We run bulk-goods terminals and still move hundreds of dampers, chute flaps and small gates by hand wheel.
We want an electric push rod for them, hung between two pins. We will operate and repair the units ourselves.

1. Quantity: 400 a year. A middle-priced industrial unit: repairs cost us more than a slightly higher price.
2. Work: 3 kN along the rod, pushing and pulling, over 250 mm at 9 mm/s. The flap's own guides take side loads.
3. It must hold 3 kN anywhere in its stroke with the power off.
4. Duty: ten full movements out and back in an hour.
5. Room: pins no more than 670 mm apart when retracted, and no more than 340 mm across the unit at right angles to the rod. One fitter lifts it into place, so 14 kg at most.
6. Mounting: two parallel 16 mm pins. The rear bracket is a fork with 20 mm between its cheeks; the front lever is a plate 18 mm thick.
7. Flaps jam. Our brackets and levers stand 8 kN. A jam, or a missed end signal, must not exceed that, and the unit must work again afterwards without being opened.
8. Supply: 400 V, three phases. Our panel has reversing contactors, a motor breaker, a phase-sequence relay and a run timer that we can set.
9. The unit must break the 24 V control circuit of each direction at its end of travel, through a four-pole M12 connector. Our fitters must be able to shift both end points on site from outside.
10. Environment: dust and splashing water, IP54, mounted in any attitude.
11. A burnt-out motor or a failed end-of-travel sensor must be a stock item that a fitter changes on site with hand tools, without opening the gearing. Greasing must be possible from outside.

## Design

## A small power, but a load that must stay put

The rod delivers only 3,000 N × 0.009 m/s = 27 W. Holding and jamming shape the drive more than power does. There are three load cases: 3 kN both ways while moving, 3 kN standing with the power off, and a jam, where the unit must limit itself below 8 kN.

## Four choices

| Question | Chosen | Alternative | Why it loses |
|---|---|---|---|
| Where the motor goes | across the rod, on a worm stage | in line | 601 mm between pins plus a 190 mm motor is 791 mm; the limit is 670 |
| | | beside the rod | a 122 mm motor clears a 50 mm tube only at 86 mm between centres; one 10:1 gear pair there needs a wheel of 156 mm |
| Thrust screw | trapezoidal, Tr 20 × 4 | ball screw | it runs back under load, and so does a 14° worm, so a brake alone would hold the flap |
| Overload | slip clutch on the worm wheel | motor breaker alone | at twice rated torque the motor gives about 10.7 kN |
| | | shear pin | the gearbox is opened after each jam |
| End signals | lever switches on an outside rail | switches inside the tube | they cannot be shifted from outside |

## From motor to rod

A 0.18 kW, 1,350 rpm motor gives 180 / 141.4 rad/s = 1.27 N m. Three worm starts on 30 teeth make 10:1, so the screw turns at 135 rpm. With 4 mm of lead that is 9 mm/s, or 28 s a stroke.

The screw's lead angle is atan(4 / (π × 18)) = 4.05°. With thread friction of 0.12 the friction angle is 7.1°, so the screw holds, and its efficiency is 0.36. It needs 3,000 × 0.004 / (2π × 0.36) = 5.3 N m. The motor gives 1.27 × 10 × 0.75 = 9.5 N m. With friction of 0.17 the need rises to 6.7 N m, which is still covered.

A disc spring clamps the wheel between a hub flange and a plate with 2.47 kN. The clutch slips at 2 faces × 0.1 × 2.47 kN × 17.3 mm = 8.5 N m. At the same thread friction of 0.12 that is 4.8 kN at the rod, nearer 4.6 after bearing and seal friction. A setting of 10 N m would give 7.2 kN with a slick thread at 0.08, and a clutch that slips 11% high would then reach the brackets' 8 kN.

## Thrust must pass the wheel by

The clutch hub sits between two taper roller bearings, so thrust runs through hub and bearings and never through the wheel. In a push the rear bearing leans on the housing, which carries the rear eye in the same casting. In a pull the front bearing leans on a collar screwed into the housing.

The screw's weakest section is the 10.4 mm groove beside its lock-nut thread. A pull of 3 kN puts 3,000 / 85 mm² = 35 MPa there, and a slip 56 MPa, before the nuts' preload; that preload and the groove's notch govern here and are still to be worked out. As a column 269 mm long and 15 mm thick the screw has a slenderness of 72, too stocky for Euler's formula; Johnson's, with a yield of 305 MPa for normalised C45, gives about 44 kN. The bronze nut bears about 2.5 MPa on its thread. The eye bears 4,800 / (16 × 17) = 18 MPa on its pin at the slip.

## Keeping the rod straight and the nut from turning

The outer tube carries no working thrust. It guides the nut's flange, and a bronze bush in its front cap guides the rod; fully out, the middles of these guides are still 90 mm apart. A key strip in the tube takes the screw's torque. Past each end of the stroke there are 5 mm to a hard stop inside, where the clutch slips.

At the front stop the nut rubs on the tip stop, which tends to loosen the end screw that holds it. Without the end screw the nut could run off the screw, which then no longer holds the flap. So two flats on the screw's tip, 11 mm apart and 4 mm long, key the tip stop to it. Even the clutch's full 8.5 N m would press each flat with only about 1 kN.

## Dust, breath and grease

The rod sweeps π/4 × 32² × 250 = 201 cm³, so the tube breathes through a sintered plug. A wiper and a cloth boot guard the rod. Soft gear grease stays usable in any attitude. A nipple feeds the tube, and the nut's thread through a hole that lies under it at 136 mm of stroke.

## End points that a fitter can shift

A thin rod, held by an arm under the clevis, pulls and pushes a cam along the rail. Each switch trips after 20° of lever travel, reaches 25° at the end of the stroke and 30° at the hard stop. The switches slide in a slot under the rail.

The two levers point at each other, so the cam meets both head on, with the same ramp at either end. If the front lever pointed forward too, its shank would foul the cam, and a stock lever would have to be bent. The front switch therefore sits near the front end of the rail, which is 370 mm long.

## Pieces at 400 a year

| Pieces | Material | Process | What it asks of the shape |
|---|---|---|---|
| Housing with eye | aluminium A356 | sand cast, machined | 1° draft from a parting plane through the screw's axis; an open bottom for the core |
| Collar, motor adapter | aluminium 6061-T6 | turned | bearing or seal seat in line with the pilot |
| Worm | 16MnCr5 | turned, hardened, ground | flanks polished |
| Screw, hub, plate, tip stop | C45 | turned; milled or broached where needed | run-out grooves |
| Push rod | C45 tube | turned, ground, chromed | same socket at both ends |
| Nut; guide bush | phosphor bronze | turned; nut also milled | – |
| Outer tube, grease boss | S235 | turned, tube also milled; welded, painted | – |
| Rod plug, guide cap | 11SMnPb30 | turned; plug also milled | – |
| Clevis; key strip | C45 | milled; sawn | – |
| Tip guide; cam | acetal | turned; milled | – |
| Rail | 6063-T6 | extruded, sawn | one section for track and slots |
| Cover, arm, straps, brackets, bands | S235 | laser cut, bent where needed | one thickness each |
| Follower rod, stand-offs | S235 | turned; stand-offs also milled | – |
| Nameplate; worm and screw shims | aluminium 5052-H32; steel DC01 | laser cut | – |

Bought: an IEC 63 B14 motor, the throated worm wheel, disc spring, bearings, seals, boot, switches and junction box.

## Cables

The supply enters the motor's gland and ends on its terminal board. Two switch leads run under the rail to a junction box with the M12 plug. The panel's timer is to be set to 35 s, so that in a jam the clutch slips for 35 s at most.

## The worm goes in after the wheel

The eye closes the rear, so screw, clutch and the bearings' inner rings enter from the front as one spindle, and the collar closes them in on a shim. The worm is then wound past the wheel and pressed into its tip bearing. The far face is open behind that bearing, so an anvil supports its inner ring and the press force stays out of the balls; a rubber-covered cap closes the hole. Motor and adapter follow, then rod, tube, cap, boot and rail. The clevis is turned parallel to the eye before its bolt is tightened.

To change the motor, the flap must first be secured, as the brake, once added, comes off with it. Then four M5 bolts come out; the worm and its seal stay in place.

## Check against the brief

- **1, cost:** not costed; pieces, bought parts and assembly are to be priced at 400 a year before release.
- **2, work:** met by calculation: 3 kN, 250 mm, 9 mm/s. Tooth pressure on the wheel, about 190 MPa at 3 kN where DIN 3996 allows 425, is an estimate still to be tested.
- **3, holding:** missed. At rest the screw holds, 4.05° against 7.1°, but with friction of 0.08 the margin shrinks to 0.7°, so holding under vibration is to be tested. A flap must not hang on that alone: the motor needs a spring-applied brake, which may add 340 − 305 = 35 mm at most and counts toward the 14 kg. To be worked out: a stock brake motor no longer than 190 + 35 = 225 mm from its flange, its mass, and how its brake is fed from the motor's terminals.
- **4, duty:** the screw loses about 48 W for 15.4% of the time, 7.4 W on average; heating to be tested.
- **5, room and mass:** room met without the motor's brake, 601 mm and, over the bunched boot, 305 mm; with it the 340 mm and the 14 kg are still open. Mass without it is estimated at 10.5 to 12 kg, to be weighed.
- **6, mounting:** met, an 18 mm eye and a 20 mm clevis gap, both bored 16.
- **7, jam:** 4.8 kN, or 7.2 × 0.85 = 6.1 kN with a slick thread at 0.08. Met on paper, but with the slick thread a clutch that slips 31% high reaches 8 kN, and one that slips 21% low falls to the 6.7 N m that a rough thread needs, so its scatter is to be tested. Afterwards the unit backs out unopened, with tan(7.1° − 4.05°) / tan(7.1° + 4.05°) = 27% of the thread torque that jammed it. A slip heats the clutch with 8.5 × 14.1 = 120 W for up to 35 s; how many such slips its setting outlasts must be known before release.
- **8 and 9, supply and end points:** met: the motor's 230/400 V windings are linked in star, each direction has its own opening contact on two of the M12 plug's four pins, and both switches slide along the rail.
- **10, IP54:** to be tested, in every attitude: also with the breather on top, and with the grease run away from the teeth.
- **11, repair:** met for both switches, on two M3 screws each, and for greasing, through nipple and fill plug. The motor comes off with four bolts, but stays open until a stock brake motor is found. Front and rear switch are the same stock item, with the same straight lever.

Trade-offs that I accept:

- Resetting the clutch means stripping the gearbox.
- The nipple faces the rail closely and needs a slotted coupler from above.
- The key strip's dowels are sealed in with retaining compound. To free them, the tube must be taken off, cleaned of grease and heated there to about 250 °C, as such compounds usually ask, then repainted.

Not yet in the model that follows, and holding up its release:

- the motor's brake

design.py (build123d, millimetres) builds the pieces and their assembly, and ends with product, the parts list, where each made piece names the folder of its shop programs. Its other words: bodies: what moves as one, the first standing still; joins: how the copies of a body hold; joints: a tree, each at 0 in the pose drawn; stops: copies that meet at the end of a range; couples: gears, screws, belts and cables; followers: pushed along until they touch; cables: drawn only; order: each copy with the way it comes from, and how far; show: about six seconds of the product at work; stands: false if it is held, hung or bolted down; mounted: what a wall, door or bench holds; slings: cloth or cord fast to two bodies; carries: the load of its use; yearly: how many are made in a year; spec: the ratings, loads, sizes and flows of such a product; drives: what moves each axis; tools: tool points with their payload. Part 1 of 3:

FILE: design.py
"""Electric push rod, L layout: three-phase motor, worm stage, slip clutch, Tr 20 x 4 screw; 3 kN, 250 mm, 9 mm/s.

y runs along the rod, x along the motor, z along the two pin holes. Stations (..._Y, ..._X) count from
the crossing of screw and worm, with the rod retracted to its rear switch.
"""

from math import acos, asin, atan2, ceil, cos, degrees, hypot, pi, radians, sin, sqrt, tan

from build123d import *


UP = (Align.CENTER, Align.CENTER, Align.MIN)
DOWN = (Align.CENTER, Align.CENTER, Align.MAX)
CUT = Mode.SUBTRACT
LEAD_IN = 0.5  # chamfer of bores and spigots
PITCH = 1.5  # of the fine threads that join collar, tube, cap, rod and nut
RELIEF = 3  # width of their run-out grooves
UNDER, OVER = 2.2, 0.6  # a groove's diameter under an outside thread, over an inside one
CENTRE_D = 3.5  # 60 degree centre holes
SLIP = 0.04  # play of a pilot, off the shaft
TIGHT, TIP_TIGHT = 0.01, 0.003  # bearing journals are k6; the worm's tip, which enters a fitted bearing, is j5
SEAT = 0.02  # the taper cups sit in N7 bores
CLEAR = {3: 3.4, 4: 4.5, 5: 5.5, 6: 6.6, 8: 8.5, 12: 13}  # clearance holes
COARSE = {3: 0.5, 4: 0.7, 5: 0.8, 6: 1, 8: 1.25, 12: 1.75}  # pitches

# ---- Axes
STROKE = 250  # between the places where the rod has run out; each switch trips 3 before, and slides to be set
OVERRUN = 5  # on from there to each hard stop
THRUST = 3000
COWL_D = 122
CENTRES = 31.5  # the worm lies this far under the screw
MOTOR_Z = COWL_D / 2
AXIS_Z = MOTOR_Z + CENTRES
PIN_D = 16  # both pin holes, H9

# ---- Worm stage: right-handed ZA worm with a lead angle of 14 degrees, throated wheel
MODULE, TEETH, STARTS = 1.5, 30, 3  # axial module
PRESSURE = 20
BACKLASH, TIP_ROOM = 0.1, 0.3  # off the wheel's teeth, and again off the worm's; under each one's tips
WHEEL_PD = MODULE * TEETH
WHEEL_OD, WHEEL_W = WHEEL_PD + 3 * MODULE, 12
WORM_PD = 2 * CENTRES - WHEEL_PD
WORM_OD, WORM_ROOT = WORM_PD + 2 * MODULE, WORM_PD - 2 * (MODULE + TIP_ROOM)
THROAT_R = WORM_PD / 2 - MODULE  # the wheel's tips curve round the worm's axis
WORM_LEAD = pi * MODULE * STARTS
WORM_GAP = pi * MODULE / 2 + BACKLASH - (WORM_PD - WORM_ROOT) * tan(radians(PRESSURE))  # at the root

# ---- Slip clutch: a disc spring clamps the wheel between the hub's flange and a plate
HUB_D, HUB_REAR, HUB_FRONT, HUB_BOSS, HUB_THREAD_Y = 25, -11.5, 22, 0.5, 12  # the wheel's bore is H7; M25 x 1.5 in front
HUB_FLATS, HUB_FLATS_Y, HUB_HOOK = 22, 5, 3  # the flats drive the plate; a bar in the hole holds the screw while its nuts are drawn up
FRICTION_D, DISC_D, DISC_T, DISC_RIM, DISC_PLAY, DISC_CORNER = 43, 51, 5.5, 2, 0.2, 2
SPRING_BORE, SPRING_OD, SPRING_T, SPRING_FREE = 25.4, 50, 2, 3.4  # EN 16983 (DIN 2093) B 50
SPRING_FITTED = SPRING_FREE - 0.46  # it presses with 2.47 kN
RING_NUT_D, RING_NUT_FACE, RING_NUT_T, RING_NUT_SLOT = 38, 32, 7, (5, 2)  # DIN 981 KM 5
SPRING_Y = WHEEL_W / 2 + DISC_T
KEY_W, KEY_L, KEY_SHAFT, KEY_HUB = 5, 20, 3, 2.3  # DIN 6885 A, and its depth in shaft and hub

# ---- Bearings and seals: bore, outside, width
TAPER_D, TAPER_OD, TAPER_T = 15, 35, 11.75  # 30202
TAPER_CONE, TAPER_CUP = 11, 10
REAR_CUP_Y, FRONT_CUP_Y = HUB_REAR - TAPER_T, HUB_FRONT + TAPER_T  # the backs of the two cups
REAR_CONE_Y, FRONT_CONE_Y = HUB_REAR - TAPER_CONE, HUB_FRONT + TAPER_CONE  # the small faces of the two cones
ABUTMENT_D = 30  # bore of the shoulders behind the cups; it bares 1.4 of each for a puller or drift
CONE_WASHER = (13, 20, 2)  # ISO 7092, between the rear cone and its lock nuts
TIP_BEARING = (10, 26, 8)  # 6000, slides in H7 and takes the thrust away from the motor on its floor
HUB_BEARING = (20, 32, 7)  # 6804, slides in H7 and takes the thrust toward the motor on the adapter's spigot
WORM_PLAY = 0.1  # end play between the two; the shim is picked by depth gauge for 0.1 to 0.2
SHIM_T = 0.5  # the worm's and the screw's shim are packs of foils from 0.05, each drawn as one ring
SEAL, SCREW_SEAL = (20, 35, 7), (20, 32, 5)  # DIN 3760 A, on the worm and on the screw

# ---- Housing
BOX_W, BOX_FRONT, BOX_REAR, BOX_TOP = 82, 35, -29, 31
BOX_BOTTOM = -61
DRAFT = 1  # from the parting plane, which holds the screw's axis
BARREL_D, BARREL_FRONT, BARREL_REAR, BLEND_R = 64, 37, -43, 4
EYE_Y, EYE_R, EYE_T, EYE_ROOT, EYE_BLEND = -70, 21, 18, 58, 3
CHAMBER_R, CHAMBER_L, CHAMBER_FILLET = 27, 29, 3  # the cored gear room
POCKET_Y = -38  # floor of the room for the lock nuts
COLLAR_THREAD, COLLAR_PILOT, COLLAR_THREAD_Y, COLLAR_LAND = 54, 52, 23, 1.5  # the land centres the screw's shim
TIP_SEAT_X, TIP_RELIEF_D, HUB_SEAT_X = -36, 20, 28.5  # the relief is open to the far face, so that an anvil reaches the tip bearing's inner ring
BORE_CAP_D, BORE_CAP_L, BORE_CAP_WALL, BORE_CAP_TIGHT = 22, 4, 1.2, 0.2  # shuts that way; its rubber is pressed into H8, flush and down on a shoulder
FILL, FILL_PITCH, FILL_L = 10, 1, 8  # DIN 906 plug in the far face; the box takes 60 g of NLGI 00 gear grease
TIE, TIE_L, TIE_R, TIE_ANGLES = 5, 80, 22.5, (0, 180, 210, 330)  # screws that draw the adapter on
TIE_SINK_D, TIE_SINK = 9, 10
TIES = [(TIE_R * cos(radians(a)), TIE_R * sin(radians(a))) for a in TIE_ANGLES]  # y, z from the worm's axis
COVER_W, COVER_L, COVER_T, COVER_R = 80, 61, 3, 5
CORD_D, GROOVE_W, GROOVE_H = 2, 3, 1.5  # the cover's O-ring is squeezed 25% and fills 70% of its groove
GROOVE_X, GROOVE_Y, GROOVE_R = 64, 39, 7  # the groove's middle line
COVER_Y = (BOX_FRONT + BOX_REAR) / 2
COVER_SCREW, COVER_SCREW_L, COVER_TAP = 4, 12, 11.5
COVER_HOLES = [(x, COVER_Y + y) for x in (-34, 34) for y in (-24.5, 24.5)]
PLATE_W, PLATE_L, PLATE_T, PLATE_Y = 48, 33, 0.5, -3
RIVET_D, RIVET_L, RIVET_HOLE = 2, 4, 5
RIVETS = [(x, y) for x in (-21, 21) for y in (-13.5, 13.5)]

# ---- Collar and outer tube
COLLAR_D, COLLAR_FRONT = 60, 62
COLLAR_Y, SKIRT_BORE = 16, 41  # its pilot is a skirt round the clutch's nut
TUBE_D, TUBE_BORE = 50, 42
TUBE_Y, TUBE_L = 42, 358  # its rear end and its length
TUBE_THREAD, TUBE_THREAD_L, TUBE_SOCKET = 48, 14, 8
TUBE_SHIM = (35, 45, 1.5)  # DIN 988; a pack of 0.6 to 2.1, so that the tube comes tight with its strip underneath (24 degrees to 0.1)
TUBE_FLATS, TUBE_FLATS_Y, TUBE_FLATS_L = 46, 377, 10  # for a spanner, under the boot
LOCK_SCREW, LOCK_SCREW_Y = 4, 58
COLLAR_HOOK, COLLAR_HOOK_Y, CAP_HOOK, CAP_HOOK_Z, HOOK_DEPTH = 5, 47, 4, 4.5, 3  # holes for DIN 1810 B pin spanners
VENT, VENT_L, VENT_Y = 5, 3.5, 340  # breathes the 200 cm3 that the rod sweeps
BOSS_Y, BOSS_ANGLE, BOSS_D, BOSS_H, BOSS_PILOT, BOSS_PILOT_L = 196, 28, 14, 10, 10, 3
BOSS_FOOT, BOSS_FLARE = 18, 3  # it flares into its weld
BOSS_WAY = (cos(radians(BOSS_ANGLE)), -sin(radians(BOSS_ANGLE)), 0)
NIPPLE, NIPPLE_TAP, GREASE_WAY = 6, 9.5, 3  # M6, DIN 71412 A; the rail stands 6 before it, so it takes a slotted coupler that slides on from above
STRIP_W, STRIP_T, STRIP_Y, STRIP_L = 8, 4, 44, 286  # keeps the nut from turning
STRIP_SCREW, STRIP_SCREW_L, STRIP_SCREWS_Y = 4, 8, (68, 152, 236, 320)
STRIP_PIN, STRIP_PIN_L, STRIP_PINS_Y = 3, 8, (110, 278)  # dowels that drop into the tube and place the strip for its screws
STRIP_NOSE, STRIP_TAPER = 6, 2  # length and depth of the lead-in on the strip's rear end and on the nut's slot
STRIP_R = (TUBE_BORE**2 - STRIP_W**2) ** 0.5 / 2  # its back lies this far from the axis
CAP_THREAD, CAP_SPIGOT, CAP_HEAD, CAP_LIP = 45, 13, 16, 2
BUSH_OD, BUSH_L = 37, 20
WIPER_OD, WIPER_L = 42, 7

# ---- Screw, nut and rod
SCREW_D, SCREW_LEAD, SCREW_ROOT, SCREW_FLANK = 20, 4, 15.5, 15  # Tr 20 x 4, ISO 2904
NUT_BORE, NUT_MAJOR, FLANK_PLAY = 16, 20.5, 0.1
SCREW_GAP = SCREW_LEAD / 2 + FLANK_PLAY - (SCREW_D - SCREW_LEAD / 2 - SCREW_ROOT) * tan(radians(SCREW_FLANK))  # at the root
NUT_GAP = SCREW_LEAD / 2 + FLANK_PLAY - (NUT_MAJOR - SCREW_D + SCREW_LEAD / 2) * tan(radians(SCREW_FLANK))
LOCK_NUT, LOCK_PITCH, LOCK_NUT_T, SCREW_TAIL = 12, 1, 6, -37
LAND_D = SCREW_D - 0.1  # h11, ground for the seal
RUNOUT_Y, RUNOUT_L, RUNOUT_D = 40, 8, 15
NUT_Y, NUT_L, NUT_FLANGE, NUT_D = TUBE_Y + OVERRUN, 45, 25, TUBE_BORE - 0.5
NUT_SLOT_W, NUT_SLOT_R = STRIP_W + 0.2, STRIP_R - STRIP_T - 0.6
STOP_Y = NUT_Y + NUT_L + STROKE + OVERRUN  # where the thread ends
STOP_D, STOP_T, STOP_SLEEVE, STOP_PILOT, STOP_RECESS = 23, 7, 13, 14, 4
STOP_FLATS, STOP_PLAY, STOP_CORNER = 11, 0.2, 1  # two flats on the screw's pilot key the tip stop
GUIDE_D, GUIDE_L = 23.6, 12
END_SCREW, END_SCREW_L, END_TAP = 8, 30, 20
ROD_D, ROD_BORE, ROD_Y, ROD_L = 32, 24, NUT_Y + NUT_FLANGE, 378
ROD_THREAD, ROD_PILOT, ROD_PILOT_L, ROD_GROOVE = 28, 28.5, 6, 4
ROD_SPIGOT = NUT_L - NUT_FLANGE
ROD_SCREW, ROD_SCREW_L = 3, 3  # set screws; each bears in the run-out groove of nut or plug, at whatever angle that comes tight
PLUG_HEAD, PLUG_FLATS, PLUG_FLATS_L = 12, 27, 8  # the rod is drawn up between these flats and the nut's slot
PLUG_PILOT, PLUG_PILOT_L = 16, 7  # centres arm and clevis, which turn on it until their bolt is tight

# ---- Clevis and follower arm
ARM_Y, ARM_T, ARM_HUB_R, ARM_TIP_R, ARM_L = ROD_Y + ROD_L + PLUG_HEAD, 4, 22, 10.5, 73
ARM_SLOT = (56, 75)
CLEVIS_Y, CLEVIS_W, CLEVIS_PIN, CLEVIS_HEEL_R = ARM_Y + ARM_T, 34, 65, 5
CLEVIS_GAP, CLEVIS_BASE, CLEVIS_ROOT_R, CLEVIS_SPOT = 20, 14, 6.5, 19
CLEVIS_BOLT, CLEVIS_BOLT_L = 12, 35
CLEVIS_RECESS = PLUG_PILOT_L - ARM_T + 0.5
DOWEL, DOWEL_L, DOWEL_R, DOWEL_ANGLE, DOWEL_IN, DOWEL_HOLE = 4, 10, 14, 30, 6.5, 7  # clocks the arm to the clevis

# ---- Worm shaft and motor adapter
NECK_D, NECK_L, FLANGE_T, FLANGE_CHAMFER = 56, 22, 9, 2
FLANGE_D, FLANGE_PCD, FLANGE_BOLT, SPIGOT_D, SPIGOT_H = 90, 75, 5, 60, 2.5  # IEC 63 B14
SHAFT_D, SHAFT_L, SHAFT_KEY, SHAFT_KEY_L, SHAFT_KEY_TOP = 11, 23, 4, 16, 7  # IEC 63
FLANGE_BOLT_L = 16
MOTOR_X = BOX_W / 2 + NECK_L + FLANGE_T
WORM_L, WORM_SHANK, WORM_SHOULDER, WORM_SHOULDER_X = 24, 12, 23.5, 27
HUB_BEARING_X, WORM_END_X, WORM_BORE_L, WORM_KEYWAY_L = 30, 68.5, 23, 17
WORM_KEYWAY_R = SHAFT_KEY_TOP + 0.3
ADAPTER_SPIGOT = BOX_W / 2 - HUB_BEARING_X - HUB_BEARING[2] - SHIM_T - WORM_PLAY  # the adapter seats on its face alone
ADAPTER_BORE, SEAL_SEAT, TIE_TAP = 27, 20, 12.5

# ---- Motor, from its flange face
MOTOR_L, FRAME_R, FRAME_FROM, FRAME_TO = 190, 52, 25, 127
FIN_T, FIN_FROM, FIN_TO, FIN_ROWS, FIN_R, FIN_FLAT = 2.2, 29, 123, (4.5, 13.5, 23, 32), 63, 58
LUG_W, LUG_L, LUG_R, LUG_BOLT_R = 9, 7, 60, 56
FOOT_X, FOOT_ROW, FOOT_D, FOOT_TOP = (55.5, 98), 28, 8.5, 55
COWL_FROM, COWL_STEP, COWL_CONE, COWL_END_D, COWL_T, COWL_SCREW_X = 124, 152, 174, 100, 0.8, 130.5
TERMINAL_X, TERMINAL_L, TERMINAL_W, TERMINAL_TOP, LID_T = 67, 62, 68, 70, 8
GLAND_X, BLANK_X, ENTRY_Y = 77, 54, 58
LID_NOTCH, SHIELD_RIB = (18, 1.2, 1.5), 3
RATING_X, RATING_L, RATING_W, RATING_R, RATING_TILT = 75.5, 55, 29, 60, 11
STATOR_OD, STATOR_ID, CORE_FROM, CORE_L, SLOTS, OVERHANG = 96, 58, 49, 55, 24, 17
MOTOR_BEARING, MOTOR_BEARINGS_X = (12, 32, 10), (6, 130)  # 6201
FAN_X = 152
BOARD_Y, STUD_X, STUD_Z = 54, (64, 80), (-14, 0, 14)

# ---- Boot
BOOT_Y, BOOT_L, CLOTH = 362, 99, 0.7
CLIP_W, CLIP_T, CLIPS_Y = 9, 0.7, (362.5, 442)
BOOT_RINGS = [(10.5, 34, 0), (13, 37.5, 0.3), (17, 39, 0.8), (22, 40, 1.1), (27, 38.5, 1.1), (32, 40, 1.1), (37, 40, 1.1), (42, 38, 1.1), (47, 39.5, 1.1),
              (52, 38.5, 1.1), (56.5, 36.5, 1), (61, 37, 1), (65, 35, 0.8), (69, 31.5, 0.7), (72.5, 28.5, 0.6), (76, 23, 0.3), (78.5, 18, 0.1), (79.5, 16.8, 0)]  # station, radius, depth of the creases
BOOT_TUCKS = [(25, 60), (26.6, 13), (28.2, 62), (29.8, 13), (31.4, 56), (33, 10)]  # the slack, tucked in: radius, station of the fold

# ---- Switch gear
BAND_W, BAND_T, BANDS_Y = 12, 3, (131, 349.5)
BAND_GAP, BAND_EAR, BAND_BOLT, BAND_BOLT_R, BAND_BOLT_L = 4, 47, 5, 40.5, 16  # ears underneath
STUB_D, STUB_BORE, STUB_L, STUB_ANGLE, STUB_FLAT = 22, 12, 24, 27, 10.5
STUB_R = TUBE_D / 2 + BAND_T + STUB_D / 2
STUB_X, STUB_Z = STUB_R * cos(radians(STUB_ANGLE)), STUB_R * sin(radians(STUB_ANGLE))
STRAP_W, STRAP_T, STRAP_BEND, STRAP_AT, STRAP_SCREW = 12, 4, 45, 8, 4
RAIL_X, RAIL_Y, RAIL_L, RAIL_W, RAIL_H, RAIL_WALL = 46, 60, 370, 17, 35, 2
TRACK = (9, 27)  # floor and roof of the cam's track
MOUTH, TRACK_Z = 14, sum(TRACK) / 2
STRAP_SLOT, STRAP_SLOT_Z, RAIL_SCREW, RAIL_SCREW_X = (10, 4.4), 28.5, 3, 6.5
RAIL_GROOVE = (3.5, 11.5, 0.5)
TEE_MOUTH, TEE_W, TEE_H = 4.5, 7.3, 5.2  # takes M4 nuts
RAIL_Z = STUB_Z + STUB_FLAT + STRAP_T - STRAP_SLOT_Z - STRAP_SLOT[1]
STRAP_HOLE = RAIL_X + RAIL_SCREW_X - STUB_X
STRAP_TAIL = STRAP_HOLE + 3.3
STRAPS_Y = [y + BAND_W - STUB_L + STRAP_AT for y in BANDS_Y]
FOLLOWER_D, FOLLOWER_X, FOLLOWER_DROP = 6, 57, 4  # it runs low in the track, under the rollers
FOLLOWER_Z = RAIL_Z + TRACK_Z - FOLLOWER_DROP
FOLLOWER_END, FOLLOWER_IN, FOLLOWER_THREAD = 477, 18, 25
ARM_ANGLE = degrees(atan2(FOLLOWER_Z, FOLLOWER_X))
SWITCH_X, SWITCHES_Y = 77.5, (87, 409)  # the levers' pivots
SWITCH_W, SWITCH_L, SWITCH_H, SWITCH_HEAD, SWITCH_HOLES, SWITCH_HOLE_Z = 15, 46, 17, 10.5, 22, 7
GROMMET_D, GROMMET_L = 6.6, 6
ROLLER_D, ROLLER_W, ROLLER_Z, LEVER_D = 7, 5, TRACK_Z + 3.7, 3.5
LEVER_L = 30  # from pivot to roller; the two levers point at each other
LEVER_SWING, LEVER_SET = 30, 25  # the switches trip at 20 degrees; the cam turns them by 25 at the ends of the stroke, and by 30 at the hard stops
CAM_TOP, CAM_PLAY, CAM_LEDGE = RAIL_W + 3, 0.3, 0.6
CAM_BACK = RAIL_WALL + CAM_PLAY
LEVER_FREE = degrees(asin((SWITCH_X - RAIL_X - CAM_TOP - ROLLER_D / 2) / LEVER_L)) + LEVER_SWING
ROLLER_X = SWITCH_X - RAIL_X - LEVER_L * sin(radians(LEVER_FREE - LEVER_SET))  # the rear roller's centre at the end of the stroke, x from the rail's back
ROLLER_Y = SWITCHES_Y[0] + LEVER_L * cos(radians(LEVER_FREE - LEVER_SET))
RAMP_TOE, RAMP_START, RAMP_R = 6, 10, 85  # each ramp meets its lever head on, so it starts at 10 degrees and steepens as the lever gives way
RAMP_X, RAMP_Y = RAMP_TOE + RAMP_R * cos(radians(RAMP_START)), -RAMP_R * sin(radians(RAMP_START))  # the rear one's centre
CAM_Y = ROLLER_Y - RAMP_Y - sqrt((RAMP_R - ROLLER_D / 2) ** 2 - (RAMP_X - ROLLER_X) ** 2)
CAM_L = ceil(sum(SWITCHES_Y) - STROKE - 2 * CAM_Y)  # the front ramp mirrors the rear one
FOLLOWER_Y = CAM_Y + CAM_L - FOLLOWER_IN
FOLLOWER_L = FOLLOWER_END - FOLLOWER_Y
BRACKET_T, BRACKET_L, BRACKET_TOE, BRACKET_H, BRACKET_SCREWS, LEAD_HOLE = 2, 52, 40, 13, 18, 7
BRACKETS_Y = (SWITCHES_Y[0] + SWITCH_HEAD, SWITCHES_Y[1] - SWITCH_HEAD)
TEE_X = RAIL_X + RAIL_W / 2
JUNCTION_Y, JUNCTION_L, JUNCTION_H, JUNCTION_SCREWS, LEAD_D = 235, 36, 20, 46, 4


# ---- Outlines
def broken(*corners):
    """A closed outline; a corner (a, b, c) is chamfered by c."""
    out = []
    for k, corner in enumerate(corners):
        if len(corner) == 2:
            out.append(corner)
            continue
        a, b, c = corner
        for other in (corners[k - 1], corners[(k + 1) % len(corners)]):
            far = hypot(other[0] - a, other[1] - b)
            out.append((a + (other[0] - a) * c / far, b + (other[1] - b) * c / far))
    return out


def half_section(outline):
    """The sketch of a turned piece from (diameter, z) corners, with their chamfers."""
    with BuildSketch(Plane.XZ, mode=Mode.PRIVATE) as sketch:
        Polygon(*radial(outline), align=None)
    return sketch.sketch


def radial(outline):
    return broken(*[(d / 2, *rest) for d, *rest in outline])


def ring(bore, outside, length, edge=LEAD_IN):
    return [(bore, 0, edge), (outside, 0, edge), (outside, length, edge), (bore, length, edge)]


def drilled(d, depth, core=None):
    """A blind hole with the drill's point, downward from z = 0; a tapped one names its core."""
    core = core or d
    return [(0, 0), (d, 0), (d, -depth), *([(core, -depth)] if core != d else []), (0, -depth - 0.3 * core)]


def centre_hole(z):
    return [(0, z + CENTRE_D / 2 / tan(radians(30))), (CENTRE_D, z)]


def blind_hole(d, depth, tapped=False):
    with BuildPart(mode=Mode.PRIVATE) as hole:
        revolve(half_section(drilled(d, depth, d - COARSE[d] if tapped else d)), Axis.Z)
    return hole.part


def groove_turn(root_r, mouth_r, root_w, flank, lead):
    """One turn of a right-handed trapezoidal groove, centred on +x at z = 0."""
    mouth_w = root_w + 2 * abs(mouth_r - root_r) * tan(radians(flank))
    with BuildPart(mode=Mode.PRIVATE) as groove:
        with BuildLine() as path:
            Helix(lead, lead, root_r)
        with BuildSketch(Plane.XZ):
            Polygon((root_r, -root_w / 2), (mouth_r, -mouth_w / 2), (mouth_r, mouth_w / 2), (root_r, root_w / 2), align=None)
        sweep(path=path.line, is_frenet=True)
    return groove.part


def polar(r, angle):
    return r * cos(radians(angle)), r * sin(radians(angle))


def facing(point, way):
    """A place whose z axis looks out along way."""
    return Plane(origin=point, z_dir=way).location


# ---- Gearbox
def housing_blank(stock=0.0):
    """The casting's outside, with stock on the faces that are machined."""
    lean = tan(radians(DRAFT))
    top, bottom, front = BOX_TOP + stock, BOX_BOTTOM - stock, BARREL_FRONT + 1.5 * stock
    r, side, rear = BARREL_D / 2, BOX_W / 2 + 1.5 * stock, BARREL_REAR - 0.3
    with BuildPart(mode=Mode.PRIVATE) as blank:
        levels = []
        for z in (bottom, 0, top):
            with BuildSketch(Plane.XY.offset(z), mode=Mode.PRIVATE) as level:
                with Locations((0, COVER_Y)):
                    Rectangle(2 * (side - abs(z) * lean * bool(stock)), BOX_FRONT - BOX_REAR - 2 * abs(z) * lean)
            levels.append(level.sketch)
        loft(levels, ruled=True)
        with BuildSketch() as barrel:  # blends into both ends of the box
            heel = BOX_REAR + 0.7
            Polygon((0, rear), (r, rear), (r, heel), (r + BLEND_R + 0.5, heel), (r + BLEND_R + 0.5, BOX_FRONT - 1),
                    (r, BARREL_FRONT - LEAD_IN), (r, front), (0, front), align=None)
            fillet([v for v in barrel.vertices() if abs(v.X - r) + abs(v.Y - heel) < 0.01], BLEND_R)
            fillet([v for v in barrel.vertices() if abs(v.X - r) + abs(v.Y - rear) < 0.01], 1.5)
        revolve(axis=Axis.Y)
        for y, out in ((rear, -1), (front, 1))[:1 + bool(stock)]:  # draft on the barrel's ends, as cast
            for way in (1, -1):
                split(bisect_by=Plane(origin=(0, y - out * 0.01, 0), z_dir=(0, out, way * lean)), keep=Keep.BOTTOM)
        with BuildPart(mode=Mode.PRIVATE) as eye:
            root = (EYE_ROOT / 2, BARREL_REAR + 1)
            touch = degrees(atan2(root[1] - EYE_Y, root[0]) - acos(EYE_R / hypot(root[0], root[1] - EYE_Y)))
            x, y = polar(EYE_R, touch)
            with BuildSketch(mode=Mode.PRIVATE) as plan:
                with BuildLine():
                    Polyline((x, EYE_Y + y), root, (-root[0], root[1]), (-x, EYE_Y + y))
                    ThreePointArc((-x, EYE_Y + y), (0, EYE_Y - EYE_R), (x, EYE_Y + y))
                make_face()
            for way in (1, -1):
                extrude(plan.sketch, EYE_T, dir=(0, 0, way), taper=2 * DRAFT)
            with BuildSketch(Plane.YZ) as side_view:
                y0, y1, z0, z1 = EYE_Y - EYE_R - 1, BARREL_REAR + 0.1, EYE_T / 2, EYE_T / 2 + EYE_BLEND + 0.2
                Polygon((y0, -z0), (y1, -z0), (y1, -z1), (0, -z1), (0, z1), (y1, z1), (y1, z0), (y0, z0), align=None)
                fillet([v for v in side_view.vertices() if abs(v.X - y1) + abs(abs(v.Y) - z0) < 0.01], EYE_BLEND)
            extrude(amount=EYE_ROOT, both=True, mode=Mode.INTERSECT)
        add(eye.part)
        split(bisect_by=Plane.XY.offset(top), keep=Keep.BOTTOM)
    return blank.part


def gear_room(bottom):
    with BuildPart(mode=Mode.PRIVATE) as room:
        with BuildSketch(Plane.XZ):
            Circle(CHAMBER_R)
            Rectangle(2 * CHAMBER_R, -bottom, align=(Align.CENTER, Align.MAX))
        extrude(amount=CHAMBER_L / 2, both=True)
        fillet([e for e in room.edges() if abs(abs(e.center().Y) - CHAMBER_L / 2) < 0.01 and e.center().Z > bottom + 0.1], CHAMBER_FILLET)
    return room.part


SPINDLE_BORE = [(0, POCKET_Y), (ABUTMENT_D, POCKET_Y), (ABUTMENT_D, REAR_CUP_Y), (TAPER_OD - SEAT, REAR_CUP_Y), (TAPER_OD - SEAT, -CHAMBER_L / 2 - LEAD_IN),
                (TAPER_OD + 2 * LEAD_IN, -CHAMBER_L / 2), (TAPER_OD + 2 * LEAD_IN, CHAMBER_L / 2 - 2), (COLLAR_PILOT, CHAMBER_L / 2 - 2),
                (COLLAR_PILOT, COLLAR_THREAD_Y - RELIEF), (COLLAR_THREAD + OVER, COLLAR_THREAD_Y - RELIEF), (COLLAR_THREAD + OVER, COLLAR_THREAD_Y),
                (COLLAR_THREAD, COLLAR_THREAD_Y), (COLLAR_THREAD, BARREL_FRONT - COLLAR_LAND - LEAD_IN), (COLLAR_THREAD + OVER, BARREL_FRONT - COLLAR_LAND),
                (COLLAR_THREAD + OVER, BARREL_FRONT - 0.3), (COLLAR_THREAD + 2 * OVER, BARREL_FRONT), (0, BARREL_FRONT)]
WORM_BORE = [(0, -BOX_W / 2), (BORE_CAP_D + 2 * LEAD_IN, -BOX_W / 2), (BORE_CAP_D, LEAD_IN - BOX_W / 2), (BORE_CAP_D, BORE_CAP_L - BOX_W / 2),
             (TIP_RELIEF_D, BORE_CAP_L - BOX_W / 2), (TIP_RELIEF_D, TIP_SEAT_X), (TIP_BEARING[1], TIP_SEAT_X),
             (TIP_BEARING[1], -CHAMBER_R - LEAD_IN), (TIP_BEARING[1] + 2 * LEAD_IN, -CHAMBER_R), (TIP_BEARING[1] + 2 * LEAD_IN, HUB_SEAT_X),
             (HUB_BEARING[1], HUB_SEAT_X), (HUB_BEARING[1], BOX_W / 2 - LEAD_IN), (HUB_BEARING[1] + 2 * LEAD_IN, BOX_W / 2), (0, BOX_W / 2)]


def make_housing():
    with BuildPart() as housing:
        add(housing_blank())
        add(gear_room(BOX_BOTTOM - 1), mode=CUT)  # open underneath for the core and the grease
        revolve(half_section(SPINDLE_BORE).rotate(Axis.X, -90), Axis.Y, mode=CUT)
        revolve(half_section(WORM_BORE).moved(Location((0, 0, -CENTRES), (0, 90, 0))), Axis((0, 0, -CENTRES), (1, 0, 0)), mode=CUT)
        with Locations(*[facing((-BOX_W / 2, y, z - CENTRES), (-1, 0, 0)) for y, z in TIES]):
            CounterBoreHole(CLEAR[TIE] / 2, TIE_SINK_D / 2, TIE_SINK, BOX_W)
        with Locations(facing((-BOX_W / 2, 0, 0), (-1, 0, 0))):
            CounterSinkHole(FILL / 2, FILL / 2 + LEAD_IN, BOX_W / 4, 90)
        with Locations(*[facing((x, y, BOX_BOTTOM), (0, 0, -1)) for x, y in COVER_HOLES]):
            add(blind_hole(COVER_SCREW, COVER_TAP, True), mode=CUT)
        with BuildSketch(Plane.XY.offset(BOX_BOTTOM)):
            RectangleRounded(GROOVE_X + GROOVE_W, GROOVE_Y + GROOVE_W, GROOVE_R + GROOVE_W / 2)
            RectangleRounded(GROOVE_X - GROOVE_W, GROOVE_Y - GROOVE_W, GROOVE_R - GROOVE_W / 2, mode=CUT)
        extrude(amount=GROOVE_H, mode=CUT)
        with Locations(*[(x, PLATE_Y + y, BOX_TOP) for x, y in RIVETS]):
            add(blind_hole(RIVET_D, RIVET_HOLE), mode=CUT)
        with Locations(*[facing((0, EYE_Y, way * EYE_T / 2), (0, 0, way)) for way in (1, -1)]):
            CounterSinkHole(PIN_D / 2, PIN_D / 2 + LEAD_IN, EYE_T / 2, 90)
    return housing.part


def make_cover():
    with BuildPart() as cover:
        with BuildSketch():
            with Locations((0, COVER_Y)):
                RectangleRounded(COVER_W, COVER_L, COVER_R)
            with Locations(*COVER_HOLES):
                Circle(CLEAR[COVER_SCREW] / 2, mode=CUT)
        extrude(amount=COVER_T)
    return cover.part


def make_worm_shim():
    with BuildPart() as shim:
        Cylinder(HUB_BEARING[1] / 2 - 0.2, SHIM_T, align=UP)
        Hole(ADAPTER_BORE / 2)
    return shim.part


def make_screw_shim():
    """Lies under the collar's flange: the gap with the bearings just snug, read by feeler from outside, and 0.03 more."""
    with BuildPart() as shim:
        Cylinder(COLLAR_D / 2, SHIM_T, align=UP)
        Hole(COLLAR_THREAD / 2 + 0.15)
    return shim.part


def make_nameplate():
    with BuildPart() as plate:
        with BuildSketch():
            RectangleRounded(PLATE_W, PLATE_L, 1)
            with Locations(*RIVETS):
                Circle(RIVET_D / 2 + 0.1, mode=CUT)
        extrude(amount=PLATE_T)
    return plate.part


SOCKET_Y, FLOOR_Y, COLLAR_FLANGE_Y = COLLAR_FRONT - TUBE_SOCKET, TUBE_Y - TUBE_SHIM[2], BARREL_FRONT + SHIM_T
LAND_Y, TUBE_RELIEF_Y, SCREW_SEAL_Y = COLLAR_FLANGE_Y - COLLAR_LAND, FLOOR_Y + 0.5, FLOOR_Y - SCREW_SEAL[2]
COLLAR = [(d, y - COLLAR_Y, *c) for d, y, *c in [
    (SKIRT_BORE, COLLAR_Y, LEAD_IN), (COLLAR_PILOT - SLIP, COLLAR_Y, LEAD_IN), (COLLAR_PILOT - SLIP, COLLAR_THREAD_Y), (COLLAR_THREAD, COLLAR_THREAD_Y, 0.8),
    (COLLAR_THREAD, LAND_Y - RELIEF), (COLLAR_THREAD - UNDER, LAND_Y - RELIEF), (COLLAR_THREAD - UNDER, LAND_Y), (COLLAR_THREAD, LAND_Y), (COLLAR_THREAD, COLLAR_FLANGE_Y),
    (COLLAR_D, COLLAR_FLANGE_Y, 0.3), (COLLAR_D, COLLAR_FRONT, 1), (TUBE_D + 0.3, COLLAR_FRONT, LEAD_IN), (TUBE_D + 0.3, SOCKET_Y), (TUBE_THREAD, SOCKET_Y, LEAD_IN),
    (TUBE_THREAD, TUBE_RELIEF_Y + RELIEF), (TUBE_THREAD + OVER, TUBE_RELIEF_Y + RELIEF), (TUBE_THREAD + OVER, TUBE_RELIEF_Y), (TUBE_SHIM[1] + 0.4, TUBE_RELIEF_Y),
    (TUBE_SHIM[1] + 0.4, FLOOR_Y), (SCREW_SEAL[1], FLOOR_Y, LEAD_IN), (SCREW_SEAL[1], SCREW_SEAL_Y), (ABUTMENT_D, SCREW_SEAL_Y), (ABUTMENT_D, FRONT_CUP_Y),
    (TAPER_OD - SEAT, FRONT_CUP_Y), (TAPER_OD - SEAT, COLLAR_THREAD_Y, LEAD_IN), (SKIRT_BORE, COLLAR_THREAD_Y)]]


def make_collar():
    """Carries the front bearing and the seal behind the tube; it is drawn up on its shim with thread locker."""
    with BuildPart() as collar:
        revolve(half_section(COLLAR), Axis.Z)
        with Locations(facing((0, COLLAR_D / 2, LOCK_SCREW_Y - COLLAR_Y), (0, 1, 0))):
            Cylinder(LOCK_SCREW / 2, COLLAR_D / 4, align=DOWN, mode=CUT)
        with Locations(facing((0, COLLAR_D / 2, COLLAR_HOOK_Y - COLLAR_Y), (0, 1, 0))):
            add(blind_hole(COLLAR_HOOK, HOOK_DEPTH), mode=CUT)
    return collar.part


ADAPTER_L = NECK_L + FLANGE_T
RECESS_Z = ADAPTER_L - SPIGOT_H - 0.5
ADAPTER = [(ADAPTER_BORE, -ADAPTER_SPIGOT), (HUB_BEARING[1] - SLIP, -ADAPTER_SPIGOT, LEAD_IN), (HUB_BEARING[1] - SLIP, 0), (NECK_D, 0, 0.3), (NECK_D, NECK_L, 1),
           (FLANGE_D, NECK_L, FLANGE_CHAMFER), (FLANGE_D, ADAPTER_L, LEAD_IN), (SPIGOT_D, ADAPTER_L, LEAD_IN), (SPIGOT_D, RECESS_Z),
           (SEAL[1], RECESS_Z, LEAD_IN), (SEAL[1], SEAL_SEAT), (ADAPTER_BORE, SEAL_SEAT)]
ADAPTER_TIES = [(-z, y) for y, z in TIES]
FLANGE_HOLES = [polar(FLANGE_PCD / 2, 45 + 90 * k) for k in range(4)]


def make_adapter():
    with BuildPart() as adapter:
        revolve(half_section(ADAPTER), Axis.Z)
        with Locations(*[(x, y, ADAPTER_L) for x, y in FLANGE_HOLES]):
            Hole(CLEAR[FLANGE_BOLT] / 2, FLANGE_T + 1)
        with Locations(*[facing((x, y, 0), (0, 0, -1)) for x, y in ADAPTER_TIES]):
            add(blind_hole(TIE, TIE_TAP, True), mode=CUT)
    return adapter.part


TIP_JOURNAL_X = TIP_SEAT_X + TIP_BEARING[2]
WORM_FLOOR_X, CHIP_ROOM_X = WORM_END_X - WORM_BORE_L, WORM_END_X - WORM_KEYWAY_L
WORM = [*centre_hole(TIP_SEAT_X), (TIP_BEARING[0] + TIP_TIGHT, TIP_SEAT_X, LEAD_IN), (TIP_BEARING[0] + TIP_TIGHT, TIP_JOURNAL_X), (WORM_SHANK, TIP_JOURNAL_X),
        (WORM_SHANK, -WORM_L / 2), (WORM_OD, -WORM_L / 2, 1), (WORM_OD, WORM_L / 2), (WORM_SHANK, WORM_L / 2), (WORM_SHANK, WORM_SHOULDER_X),
        (WORM_SHOULDER, WORM_SHOULDER_X, LEAD_IN), (WORM_SHOULDER, HUB_BEARING_X), (HUB_BEARING[0] + TIGHT, HUB_BEARING_X),
        (HUB_BEARING[0] + TIGHT, WORM_END_X - 3), (HUB_BEARING[0] - 2.3, WORM_END_X), (SHAFT_D, WORM_END_X, LEAD_IN), (SHAFT_D, CHIP_ROOM_X),
        (2 * WORM_KEYWAY_R + 0.4, CHIP_ROOM_X), (2 * WORM_KEYWAY_R + 0.4, CHIP_ROOM_X - RELIEF), (SHAFT_D - 0.3, CHIP_ROOM_X - RELIEF),
        (SHAFT_D - 0.3, WORM_FLOOR_X), (0, WORM_FLOOR_X - 0.3 * SHAFT_D)]


def make_worm():
    with BuildPart() as worm:
        revolve(half_section(WORM), Axis.Z)
        turn = groove_turn(WORM_ROOT / 2, WORM_OD / 2 + 0.2, WORM_GAP, PRESSURE, WORM_LEAD)  # the flanks are polished after hardening, in place of thread grinding
        with Locations(*[Location((0, 0, WORM_LEAD * k), (0, 0, 360 * start / STARTS)) for start in range(STARTS) for k in (-1, 0)]):
            add(turn, mode=CUT)
        with Locations((0, 0, CHIP_ROOM_X - 1)):
            Box(WORM_KEYWAY_R, SHAFT_KEY, WORM_KEYWAY_L + 1, align=(Align.MIN, Align.CENTER, Align.MIN), mode=CUT)
    return worm.part


def wheel_gap(z):
    """What the worm's thread sweeps out of the wheel as the two roll, z from the middle plane: both flanks of the gap on +y, from root to tip."""
    crest = sqrt((WORM_OD / 2 + TIP_ROOM) ** 2 - z**2)
    half = lambda r: (pi * MODULE / 2 + BACKLASH) / 2 - (r - WORM_PD / 2) * tan(radians(PRESSURE))

    def flank(depth, side):
        radius, reach = CENTRES - crest + depth, []
        for k in range(201):
            h = crest - depth * k / 200
            x = side * half(hypot(h, z)) - WORM_LEAD * atan2(z, h) / (2 * pi)
            turn = acos(min(1, (CENTRES - h) / radius))
            reach += [side * (t - (radius * sin(t) - x) / (WHEEL_PD / 2)) for t in (turn, -turn)]
        return polar(radius, 90 - side * degrees(max(reach)))

    return [[flank(depth * MODULE, side) for depth in (0, 0.15, 0.5, 1, 1.5, 2, 2.6)] for side in (-1, 1)]


def make_wheel():
    """Bought throated, as the shop has no hob of the worm's size."""
    with BuildPart(mode=Mode.PRIVATE) as gap:
        for k in range(-3, 4):
            z = (WHEEL_W / 2 + 0.3) * k / 3
            left, right = wheel_gap(z)
            with BuildSketch(Plane.XY.offset(z)):
                with BuildLine():
                    Spline(*left)
                    Line(left[-1], right[-1])
                    Spline(*right[::-1])
                    Line(right[0], left[0])
                make_face()
        loft()
    with BuildPart() as wheel:
        with BuildSketch(Plane.XZ):
            Polygon(*radial(ring(HUB_D, WHEEL_OD, WHEEL_W)), align=(None, Align.CENTER))
            with Locations((CENTRES, 0)):
                Circle(THROAT_R, mode=CUT)
        revolve(axis=Axis.Z)
        with PolarLocations(0, TEETH):
            add(gap.part, mode=CUT)
    return wheel.part


HUB = [(TAPER_D, HUB_REAR, LEAD_IN), (HUB_D, HUB_REAR), (HUB_D, HUB_REAR + HUB_BOSS), (FRICTION_D, HUB_REAR + HUB_BOSS, 0.3), (FRICTION_D, -WHEEL_W / 2, 0.3),
       (HUB_D - SLIP, -WHEEL_W / 2), (HUB_D - SLIP, HUB_FRONT, 1), (TAPER_D, HUB_FRONT, LEAD_IN)]
HUB_HOOK_Y = (HUB_REAR + HUB_BOSS - WHEEL_W / 2) / 2


def make_clutch_hub():
    """Keyed to the screw and clamped between the two cones, so that the thrust passes the wheel by."""
    with BuildPart() as hub:
        revolve(half_section(HUB), Axis.Z)
        with Locations((0, 0, HUB_REAR)):
            Box(TAPER_D / 2 + KEY_HUB, KEY_W, HUB_FRONT - HUB_REAR, align=(Align.MIN, Align.CENTER, Align.MIN), mode=CUT)
        with Locations(*[(0, side * (HUB_FLATS + HUB_D) / 2, HUB_FLATS_Y) for side in (-1, 1)]):
            Box(HUB_D, HUB_D, HUB_FRONT, align=UP, mode=CUT)
        with Locations(facing((0, FRICTION_D / 2, HUB_HOOK_Y), (0, 1, 0))):
            add(blind_hole(HUB_HOOK, 2 * HOOK_DEPTH), mode=CUT)
    return hub.part


DISC_BORE, DISC_FLATS = HUB_D + 1.5 * DISC_PLAY, HUB_FLATS + DISC_PLAY
DISC = [(HUB_FLATS - 1, 0), (FRICTION_D, 0, 0.3), (FRICTION_D, DISC_T - DISC_RIM), (DISC_D, DISC_T - DISC_RIM, 0.3), (DISC_D, DISC_T, 0.3), (HUB_FLATS - 1, DISC_T)]


def make_clutch_plate():
    """Slides on the hub's flats; its rim, stepped back from the worm, takes the spring."""
    with BuildPart() as plate:
        revolve(half_section(DISC), Axis.Z)
        with BuildSketch() as hole:
            Circle(DISC_BORE / 2)
            Rectangle(DISC_D, DISC_FLATS, mode=Mode.INTERSECT)
            fillet([v for v in hole.vertices() if abs(v.Y) > 1], DISC_CORNER)
        extrude(amount=DISC_T, mode=CUT)
    return plate.part


# ---- Screw, nut and rod
THREAD_Y, TIP_Y = RUNOUT_Y + RUNOUT_L, STOP_Y + STOP_RECESS
SCREW_GROOVE_Y = NUT_Y - SCREW_LEAD / 2  # a groove lies on +x here, and every lead after it
SCREW = [*centre_hole(SCREW_TAIL), (LOCK_NUT, SCREW_TAIL, 0.7), (LOCK_NUT, REAR_CONE_Y), (LOCK_NUT - 1.6, REAR_CONE_Y), (LOCK_NUT - 1.6, REAR_CONE_Y + 2),
         (TAPER_D + TIGHT, REAR_CONE_Y + 2, LEAD_IN), (TAPER_D + TIGHT, FRONT_CONE_Y), (LAND_D, FRONT_CONE_Y, 0.3), (LAND_D, RUNOUT_Y), (RUNOUT_D, RUNOUT_Y), (RUNOUT_D, THREAD_Y),
         (SCREW_D, THREAD_Y), (SCREW_D, STOP_Y, 2), (STOP_PILOT - SLIP, STOP_Y), (STOP_PILOT - SLIP, TIP_Y, 0.3), (END_SCREW, TIP_Y, LEAD_IN),
         (END_SCREW, TIP_Y - END_TAP), (END_SCREW - COARSE[END_SCREW], TIP_Y - END_TAP), (0, TIP_Y - END_TAP - 2)]


def make_screw():
    with BuildPart() as screw:
        revolve(half_section(SCREW), Axis.Z)
        with Locations(*[(0, side * (STOP_FLATS + SCREW_D) / 2, STOP_Y) for side in (-1, 1)]):
            Box(SCREW_D, SCREW_D, STOP_RECESS + 1, align=UP, mode=CUT)
        turn = groove_turn(SCREW_ROOT / 2, SCREW_D / 2 + 0.2, SCREW_GAP, SCREW_FLANK, SCREW_LEAD)
        with Locations(*[(0, 0, SCREW_GROOVE_Y + SCREW_LEAD * (k + 0.25)) for k in range(round((STOP_Y - SCREW_GROOVE_Y) / SCREW_LEAD) + 1)]):
            add(turn, rotation=(0, 0, 90), mode=CUT)
        with BuildSketch(Plane.YZ.offset(TAPER_D / 2 - KEY_SHAFT)):
            SlotOverall(KEY_L, KEY_W, rotation=90)
        extrude(amount=KEY_W, mode=CUT)
    return screw.part


def spigot(z):
    """Pilot, run-out and thread that enter the rod, from a shoulder at z."""
    return [(ROD_PILOT - SLIP, z), (ROD_PILOT - SLIP, z + ROD_PILOT_L), (ROD_THREAD - UNDER, z + ROD_PILOT_L), (ROD_THREAD - UNDER, z + ROD_PILOT_L + ROD_GROOVE),
            (ROD_THREAD, z + ROD_PILOT_L + ROD_GROOVE), (ROD_THREAD, z + ROD_SPIGOT, 1)]


NUT = [(NUT_BORE, 0, 1), (NUT_D, 0, 1), (NUT_D, NUT_FLANGE, 1), *spigot(NUT_FLANGE), (NUT_BORE, NUT_L, 1)]


def make_nut():
    with BuildPart() as nut:
        revolve(half_section(NUT), Axis.Z)
        turn = groove_turn(NUT_MAJOR / 2, NUT_BORE / 2 - 0.2, NUT_GAP, SCREW_FLANK, SCREW_LEAD)
        with Locations(*[(0, 0, SCREW_LEAD * (k + 0.25)) for k in range(-1, NUT_L // SCREW_LEAD + 2)]):
            add(turn, rotation=(0, 0, 90), mode=CUT)
        with BuildSketch(Plane.XZ.offset(-NUT_SLOT_R)):  # the strip's slot, flared in front
            side = [(NUT_SLOT_W / 2, 0), (NUT_SLOT_W / 2, NUT_FLANGE - STRIP_NOSE), (NUT_SLOT_W / 2 + STRIP_TAPER, NUT_FLANGE)]
            Polygon(*side, *[(-x, z) for x, z in side[::-1]], align=None)
        extrude(amount=-2 * STRIP_T, mode=CUT)
        with Locations(facing((0, 0, NUT_FLANGE / 2), BOSS_WAY)):  # leads grease to the thread; it lies under the nipple at 136 of stroke
            Cylinder(GREASE_WAY / 2, NUT_D, align=UP, mode=CUT)
    return nut.part


STOP_L = STOP_T + GUIDE_L + 0.2
STOP = [(STOP_PILOT + 2 * LEAD_IN, 0), (STOP_D, 0, 0.3), (STOP_D, STOP_T, 0.3), (STOP_SLEEVE - 0.1, STOP_T), (STOP_SLEEVE - 0.1, STOP_L, 0.3),
        (CLEAR[END_SCREW], STOP_L), (CLEAR[END_SCREW], LEAD_IN), (STOP_PILOT + 2 * LEAD_IN, LEAD_IN)]
GUIDE = ring(STOP_SLEEVE, GUIDE_D, GUIDE_L)


def make_tip_stop():
    with BuildPart() as stop:
        revolve(half_section(STOP), Axis.Z)
        with BuildSketch() as recess:  # fits the screw's flats, so that the nut's rubbing cannot turn the stop
            Circle((STOP_PILOT + STOP_PLAY / 2) / 2)
            Rectangle(STOP_D, STOP_FLATS + STOP_PLAY, mode=Mode.INTERSECT)
            fillet([v for v in recess.vertices() if abs(v.Y) > 1], STOP_CORNER)
        extrude(amount=STOP_RECESS, mode=CUT)
    return stop.part


def make_tip_guide():
    with BuildPart() as guide:
        revolve(half_section(GUIDE), Axis.Z)
    return guide.part


ROD_SOCKET = [(ROD_PILOT, 0, LEAD_IN), (ROD_PILOT, ROD_PILOT_L + ROD_GROOVE + 0.5), (ROD_THREAD, ROD_PILOT_L + ROD_GROOVE + 1), (ROD_THREAD, ROD_SPIGOT + 1),
              (ROD_THREAD + OVER, ROD_SPIGOT + 1), (ROD_THREAD + OVER, ROD_SPIGOT + 1 + RELIEF), (ROD_BORE, ROD_SPIGOT + 1 + RELIEF, LEAD_IN)]
ROD = [(ROD_D - SLIP, 0, 0.3), (ROD_D - SLIP, ROD_L, 0.3), *[(d, ROD_L - z, *c) for d, z, *c in ROD_SOCKET], *ROD_SOCKET[::-1]]
ROD_SCREWS = (ROD_PILOT_L + ROD_GROOVE / 2, ROD_L - ROD_PILOT_L - ROD_GROOVE / 2)

def make_rod():
    with BuildPart() as rod:
        revolve(half_section(ROD), Axis.Z)
        with Locations(*[facing((0, -ROD_D / 2, z), (0, -1, 0)) for z in ROD_SCREWS]):
            Hole(ROD_SCREW / 2, ROD_D / 4)
    return rod.part


PLUG_L = PLUG_HEAD + ROD_SPIGOT
PLUG = [(CLEVIS_BOLT, -PLUG_PILOT_L, LEAD_IN), (PLUG_PILOT - 0.1, -PLUG_PILOT_L, LEAD_IN), (PLUG_PILOT - 0.1, 0), (ROD_D - SLIP, 0, 1), (ROD_D - SLIP, PLUG_HEAD, 0.3),
        *spigot(PLUG_HEAD), (CLEVIS_BOLT, PLUG_L)]


def make_plug():
    with BuildPart() as plug:
        revolve(half_section(PLUG), Axis.Z)
        with Locations(*[(0, side * (PLUG_FLATS + ROD_D) / 2, 0) for side in (-1, 1)]):
            Box(ROD_D, ROD_D, PLUG_FLATS_L, align=UP, mode=CUT)
    return plug.part


DOWEL_X, DOWEL_Z = polar(DOWEL_R, DOWEL_ANGLE)


def make_clevis():
    with BuildPart() as clevis:
        with BuildSketch():
            Rectangle(CLEVIS_W, CLEVIS_PIN, align=(Align.CENTER, Align.MIN))
            with Locations((0, CLEVIS_PIN)):
                Circle(CLEVIS_W / 2)
        extrude(amount=CLEVIS_W / 2, both=True)
        fillet(clevis.edges().filter_by(Axis.X).group_by(Axis.Y)[0], CLEVIS_HEEL_R)
        with BuildSketch(Plane.YZ):
            with Locations((CLEVIS_BASE, 0)):
                RectangleRounded(2 * CLEVIS_PIN, CLEVIS_GAP, CLEVIS_ROOT_R, align=(Align.MIN, Align.CENTER))
        extrude(amount=CLEVIS_W, both=True, mode=CUT)
        with Locations(*[facing((0, CLEVIS_PIN, way * CLEVIS_W / 2), (0, 0, way)) for way in (1, -1)]):
            CounterSinkHole(PIN_D / 2, PIN_D / 2 + LEAD_IN, CLEVIS_W / 2, 90)
        with Locations(facing((0, CLEVIS_BASE + CLEVIS_ROOT_R, 0), (0, 1, 0))):
            CounterBoreHole(CLEAR[CLEVIS_BOLT] / 2, CLEVIS_SPOT / 2, CLEVIS_ROOT_R, 2 * CLEVIS_BASE)
        with Locations(facing((0, 0, 0), (0, -1, 0))):
            CounterSinkHole(PLUG_PILOT / 2, PLUG_PILOT / 2 + LEAD_IN, CLEVIS_RECESS, 90)
        with Locations(facing((DOWEL_X, 0, DOWEL_Z), (0, -1, 0))):
            add(blind_hole(DOWEL, DOWEL_HOLE), mode=CUT)
    return clevis.part


# ---- Outer tube
TUBE = [(TUBE_BORE, 0, LEAD_IN), (TUBE_THREAD, 0, 1), (TUBE_THREAD, TUBE_THREAD_L - RELIEF), (TUBE_THREAD - UNDER, TUBE_THREAD_L - RELIEF),
        (TUBE_THREAD - UNDER, TUBE_THREAD_L), (TUBE_D, TUBE_THREAD_L, 0.3), (TUBE_D, TUBE_L, 0.3), (CAP_THREAD, TUBE_L, LEAD_IN), (CAP_THREAD, TUBE_L - CAP_SPIGOT - 1),
        (CAP_THREAD + OVER, TUBE_L - CAP_SPIGOT - 1), (CAP_THREAD + OVER, TUBE_L - CAP_SPIGOT - 1 - RELIEF), (TUBE_BORE, TUBE_L - CAP_SPIGOT - 1 - RELIEF, 0.3)]
SUNK = 0.3  # the strip's screw heads and the vent lie under the tube's skin
SINK_D = 2.24 * STRIP_SCREW + 2 * SUNK


def make_tube():
    with BuildPart() as tube:
        revolve(half_section(TUBE), Axis.Z)
        with Locations(facing(Vector(BOSS_WAY) * TUBE_D / 2 + (0, 0, BOSS_Y - TUBE_Y), BOSS_WAY)):
            Hole(BOSS_PILOT / 2, TUBE_D / 4)
        with Locations(*[facing((0, TUBE_D / 2, y - TUBE_Y), (0, 1, 0)) for y in STRIP_SCREWS_Y]):
            CounterSinkHole(CLEAR[STRIP_SCREW] / 2, SINK_D / 2, TUBE_D / 4, 90)
        with Locations(facing((0, TUBE_D / 2, VENT_Y - TUBE_Y), (0, 1, 0))):
            Hole(VENT / 2, TUBE_D / 4)
        with Locations(*[facing((0, TUBE_D / 2, y - TUBE_Y), (0, 1, 0)) for y in STRIP_PINS_Y]):
            Hole(STRIP_PIN / 2 + 0.1, TUBE_D / 4)
        with Locations(*[(side * (TUBE_FLATS + TUBE_D) / 2, 0, TUBE_FLATS_Y - TUBE_Y) for side in (-1, 1)]):
            Box(TUBE_D, TUBE_D, TUBE_FLATS_L, mode=CUT)
    return tube.part


BOSS = [(GREASE_WAY, -BOSS_PILOT_L), (BOSS_PILOT - 0.2, -BOSS_PILOT_L, 0.3), (BOSS_PILOT - 0.2, 0), (BOSS_FOOT, 0), (BOSS_FOOT, 0.5), (BOSS_D, BOSS_FLARE),
        (BOSS_D, BOSS_H, 1), (NIPPLE, BOSS_H, 0.3), (NIPPLE, BOSS_H - NIPPLE_TAP), (NIPPLE - COARSE[NIPPLE], BOSS_H - NIPPLE_TAP), (GREASE_WAY, BOSS_H - NIPPLE_TAP - 0.6)]


def make_grease_boss():
    with BuildPart() as boss:
        revolve(half_section(BOSS), Axis.Z)
    return boss.part


def make_key_strip():
    with BuildPart() as strip:
        with BuildSketch(Plane.XZ):
            side = [(STRIP_W / 2 - STRIP_TAPER, 0), (STRIP_W / 2, STRIP_NOSE), (STRIP_W / 2, STRIP_L)]
            Polygon(*side, *[(-x, z) for x, z in side[::-1]], align=None)
        extrude(amount=STRIP_T)
        with Locations(*[facing((0, 0, y - STRIP_Y), (0, 1, 0)) for y in STRIP_PINS_Y]):
            Hole(STRIP_PIN / 2, STRIP_T)
        with Locations(*[facing((0, 0, y - STRIP_Y), (0, 1, 0)) for y in STRIP_SCREWS_Y]):
            Hole(STRIP_SCREW / 2, STRIP_T)
    return strip.part


BUSH_Z = CAP_LIP - CAP_SPIGOT
CAP = [(ROD_D + 1, -CAP_SPIGOT, LEAD_IN), (CAP_THREAD, -CAP_SPIGOT, 1), (CAP_THREAD, -RELIEF), (CAP_THREAD - UNDER, -RELIEF), (CAP_THREAD - UNDER, 0),
       (TUBE_D, 0, 0.3), (TUBE_D, CAP_HEAD, 1), (WIPER_OD, CAP_HEAD, LEAD_IN), (WIPER_OD, CAP_HEAD - WIPER_L), (BUSH_OD, CAP_HEAD - WIPER_L, LEAD_IN),
       (BUSH_OD, BUSH_Z), (ROD_D + 1, BUSH_Z)]
BUSH = ring(ROD_D + 0.1, BUSH_OD + 0.05, BUSH_L)


def make_guide_cap():
    with BuildPart() as cap:
        revolve(half_section(CAP), Axis.Z)
        with Locations(facing((0, TUBE_D / 2, CAP_HOOK_Z), (0, 1, 0))):
            add(blind_hole(CAP_HOOK, HOOK_DEPTH), mode=CUT)
    return cap.part


def make_guide_bush():
    with BuildPart() as bush:
        revolve(half_section(BUSH), Axis.Z)
    return bush.part


# ---- Switch gear
def make_arm():
    touch = degrees(acos((ARM_HUB_R - ARM_TIP_R) / ARM_L))
    (x0, y0), (x1, y1) = polar(ARM_HUB_R, touch), polar(ARM_TIP_R, touch)
    with BuildPart() as arm:
        with BuildSketch():
            with BuildLine():
                ThreePointArc((x0, y0), (-ARM_HUB_R, 0), (x0, -y0))
                Line((x0, -y0), (ARM_L + x1, -y1))
                ThreePointArc((ARM_L + x1, -y1), (ARM_L + ARM_TIP_R, 0), (ARM_L + x1, y1))
                Line((ARM_L + x1, y1), (x0, y0))
            make_face()
            Circle(PLUG_PILOT / 2 + 0.15, mode=CUT)
            with Locations(polar(DOWEL_R, ARM_ANGLE - DOWEL_ANGLE)):
                Circle(DOWEL / 2 + 0.1, mode=CUT)
            with Locations((sum(ARM_SLOT) / 2, 0)):
                SlotCenterToCenter(ARM_SLOT[1] - ARM_SLOT[0], CLEAR[FOLLOWER_D], mode=CUT)
        extrude(amount=ARM_T)
    return arm.part


def make_follower_rod():
    with BuildPart() as rod:
        Cylinder(FOLLOWER_D / 2, FOLLOWER_L, align=UP)
        chamfer(rod.edges().filter_by(GeomType.CIRCLE), LEAD_IN)
    return rod.part


CAM_SHOULDER, CAM_LOBE = RAIL_W - RAIL_WALL - CAM_PLAY, CAM_LEDGE + 0.3  # the lobe stands out of the rail only above this height
CAM_H, CAM_NOSE = TRACK[1] - TRACK[0] - 2 * CAM_PLAY, MOUTH - 0.6
CAM_PLAN = [(CAM_BACK, 0, 1), (CAM_TOP, 0), (CAM_TOP, CAM_L), (CAM_BACK, CAM_L, 1)]
CAM_TAP = FOLLOWER_IN + 4
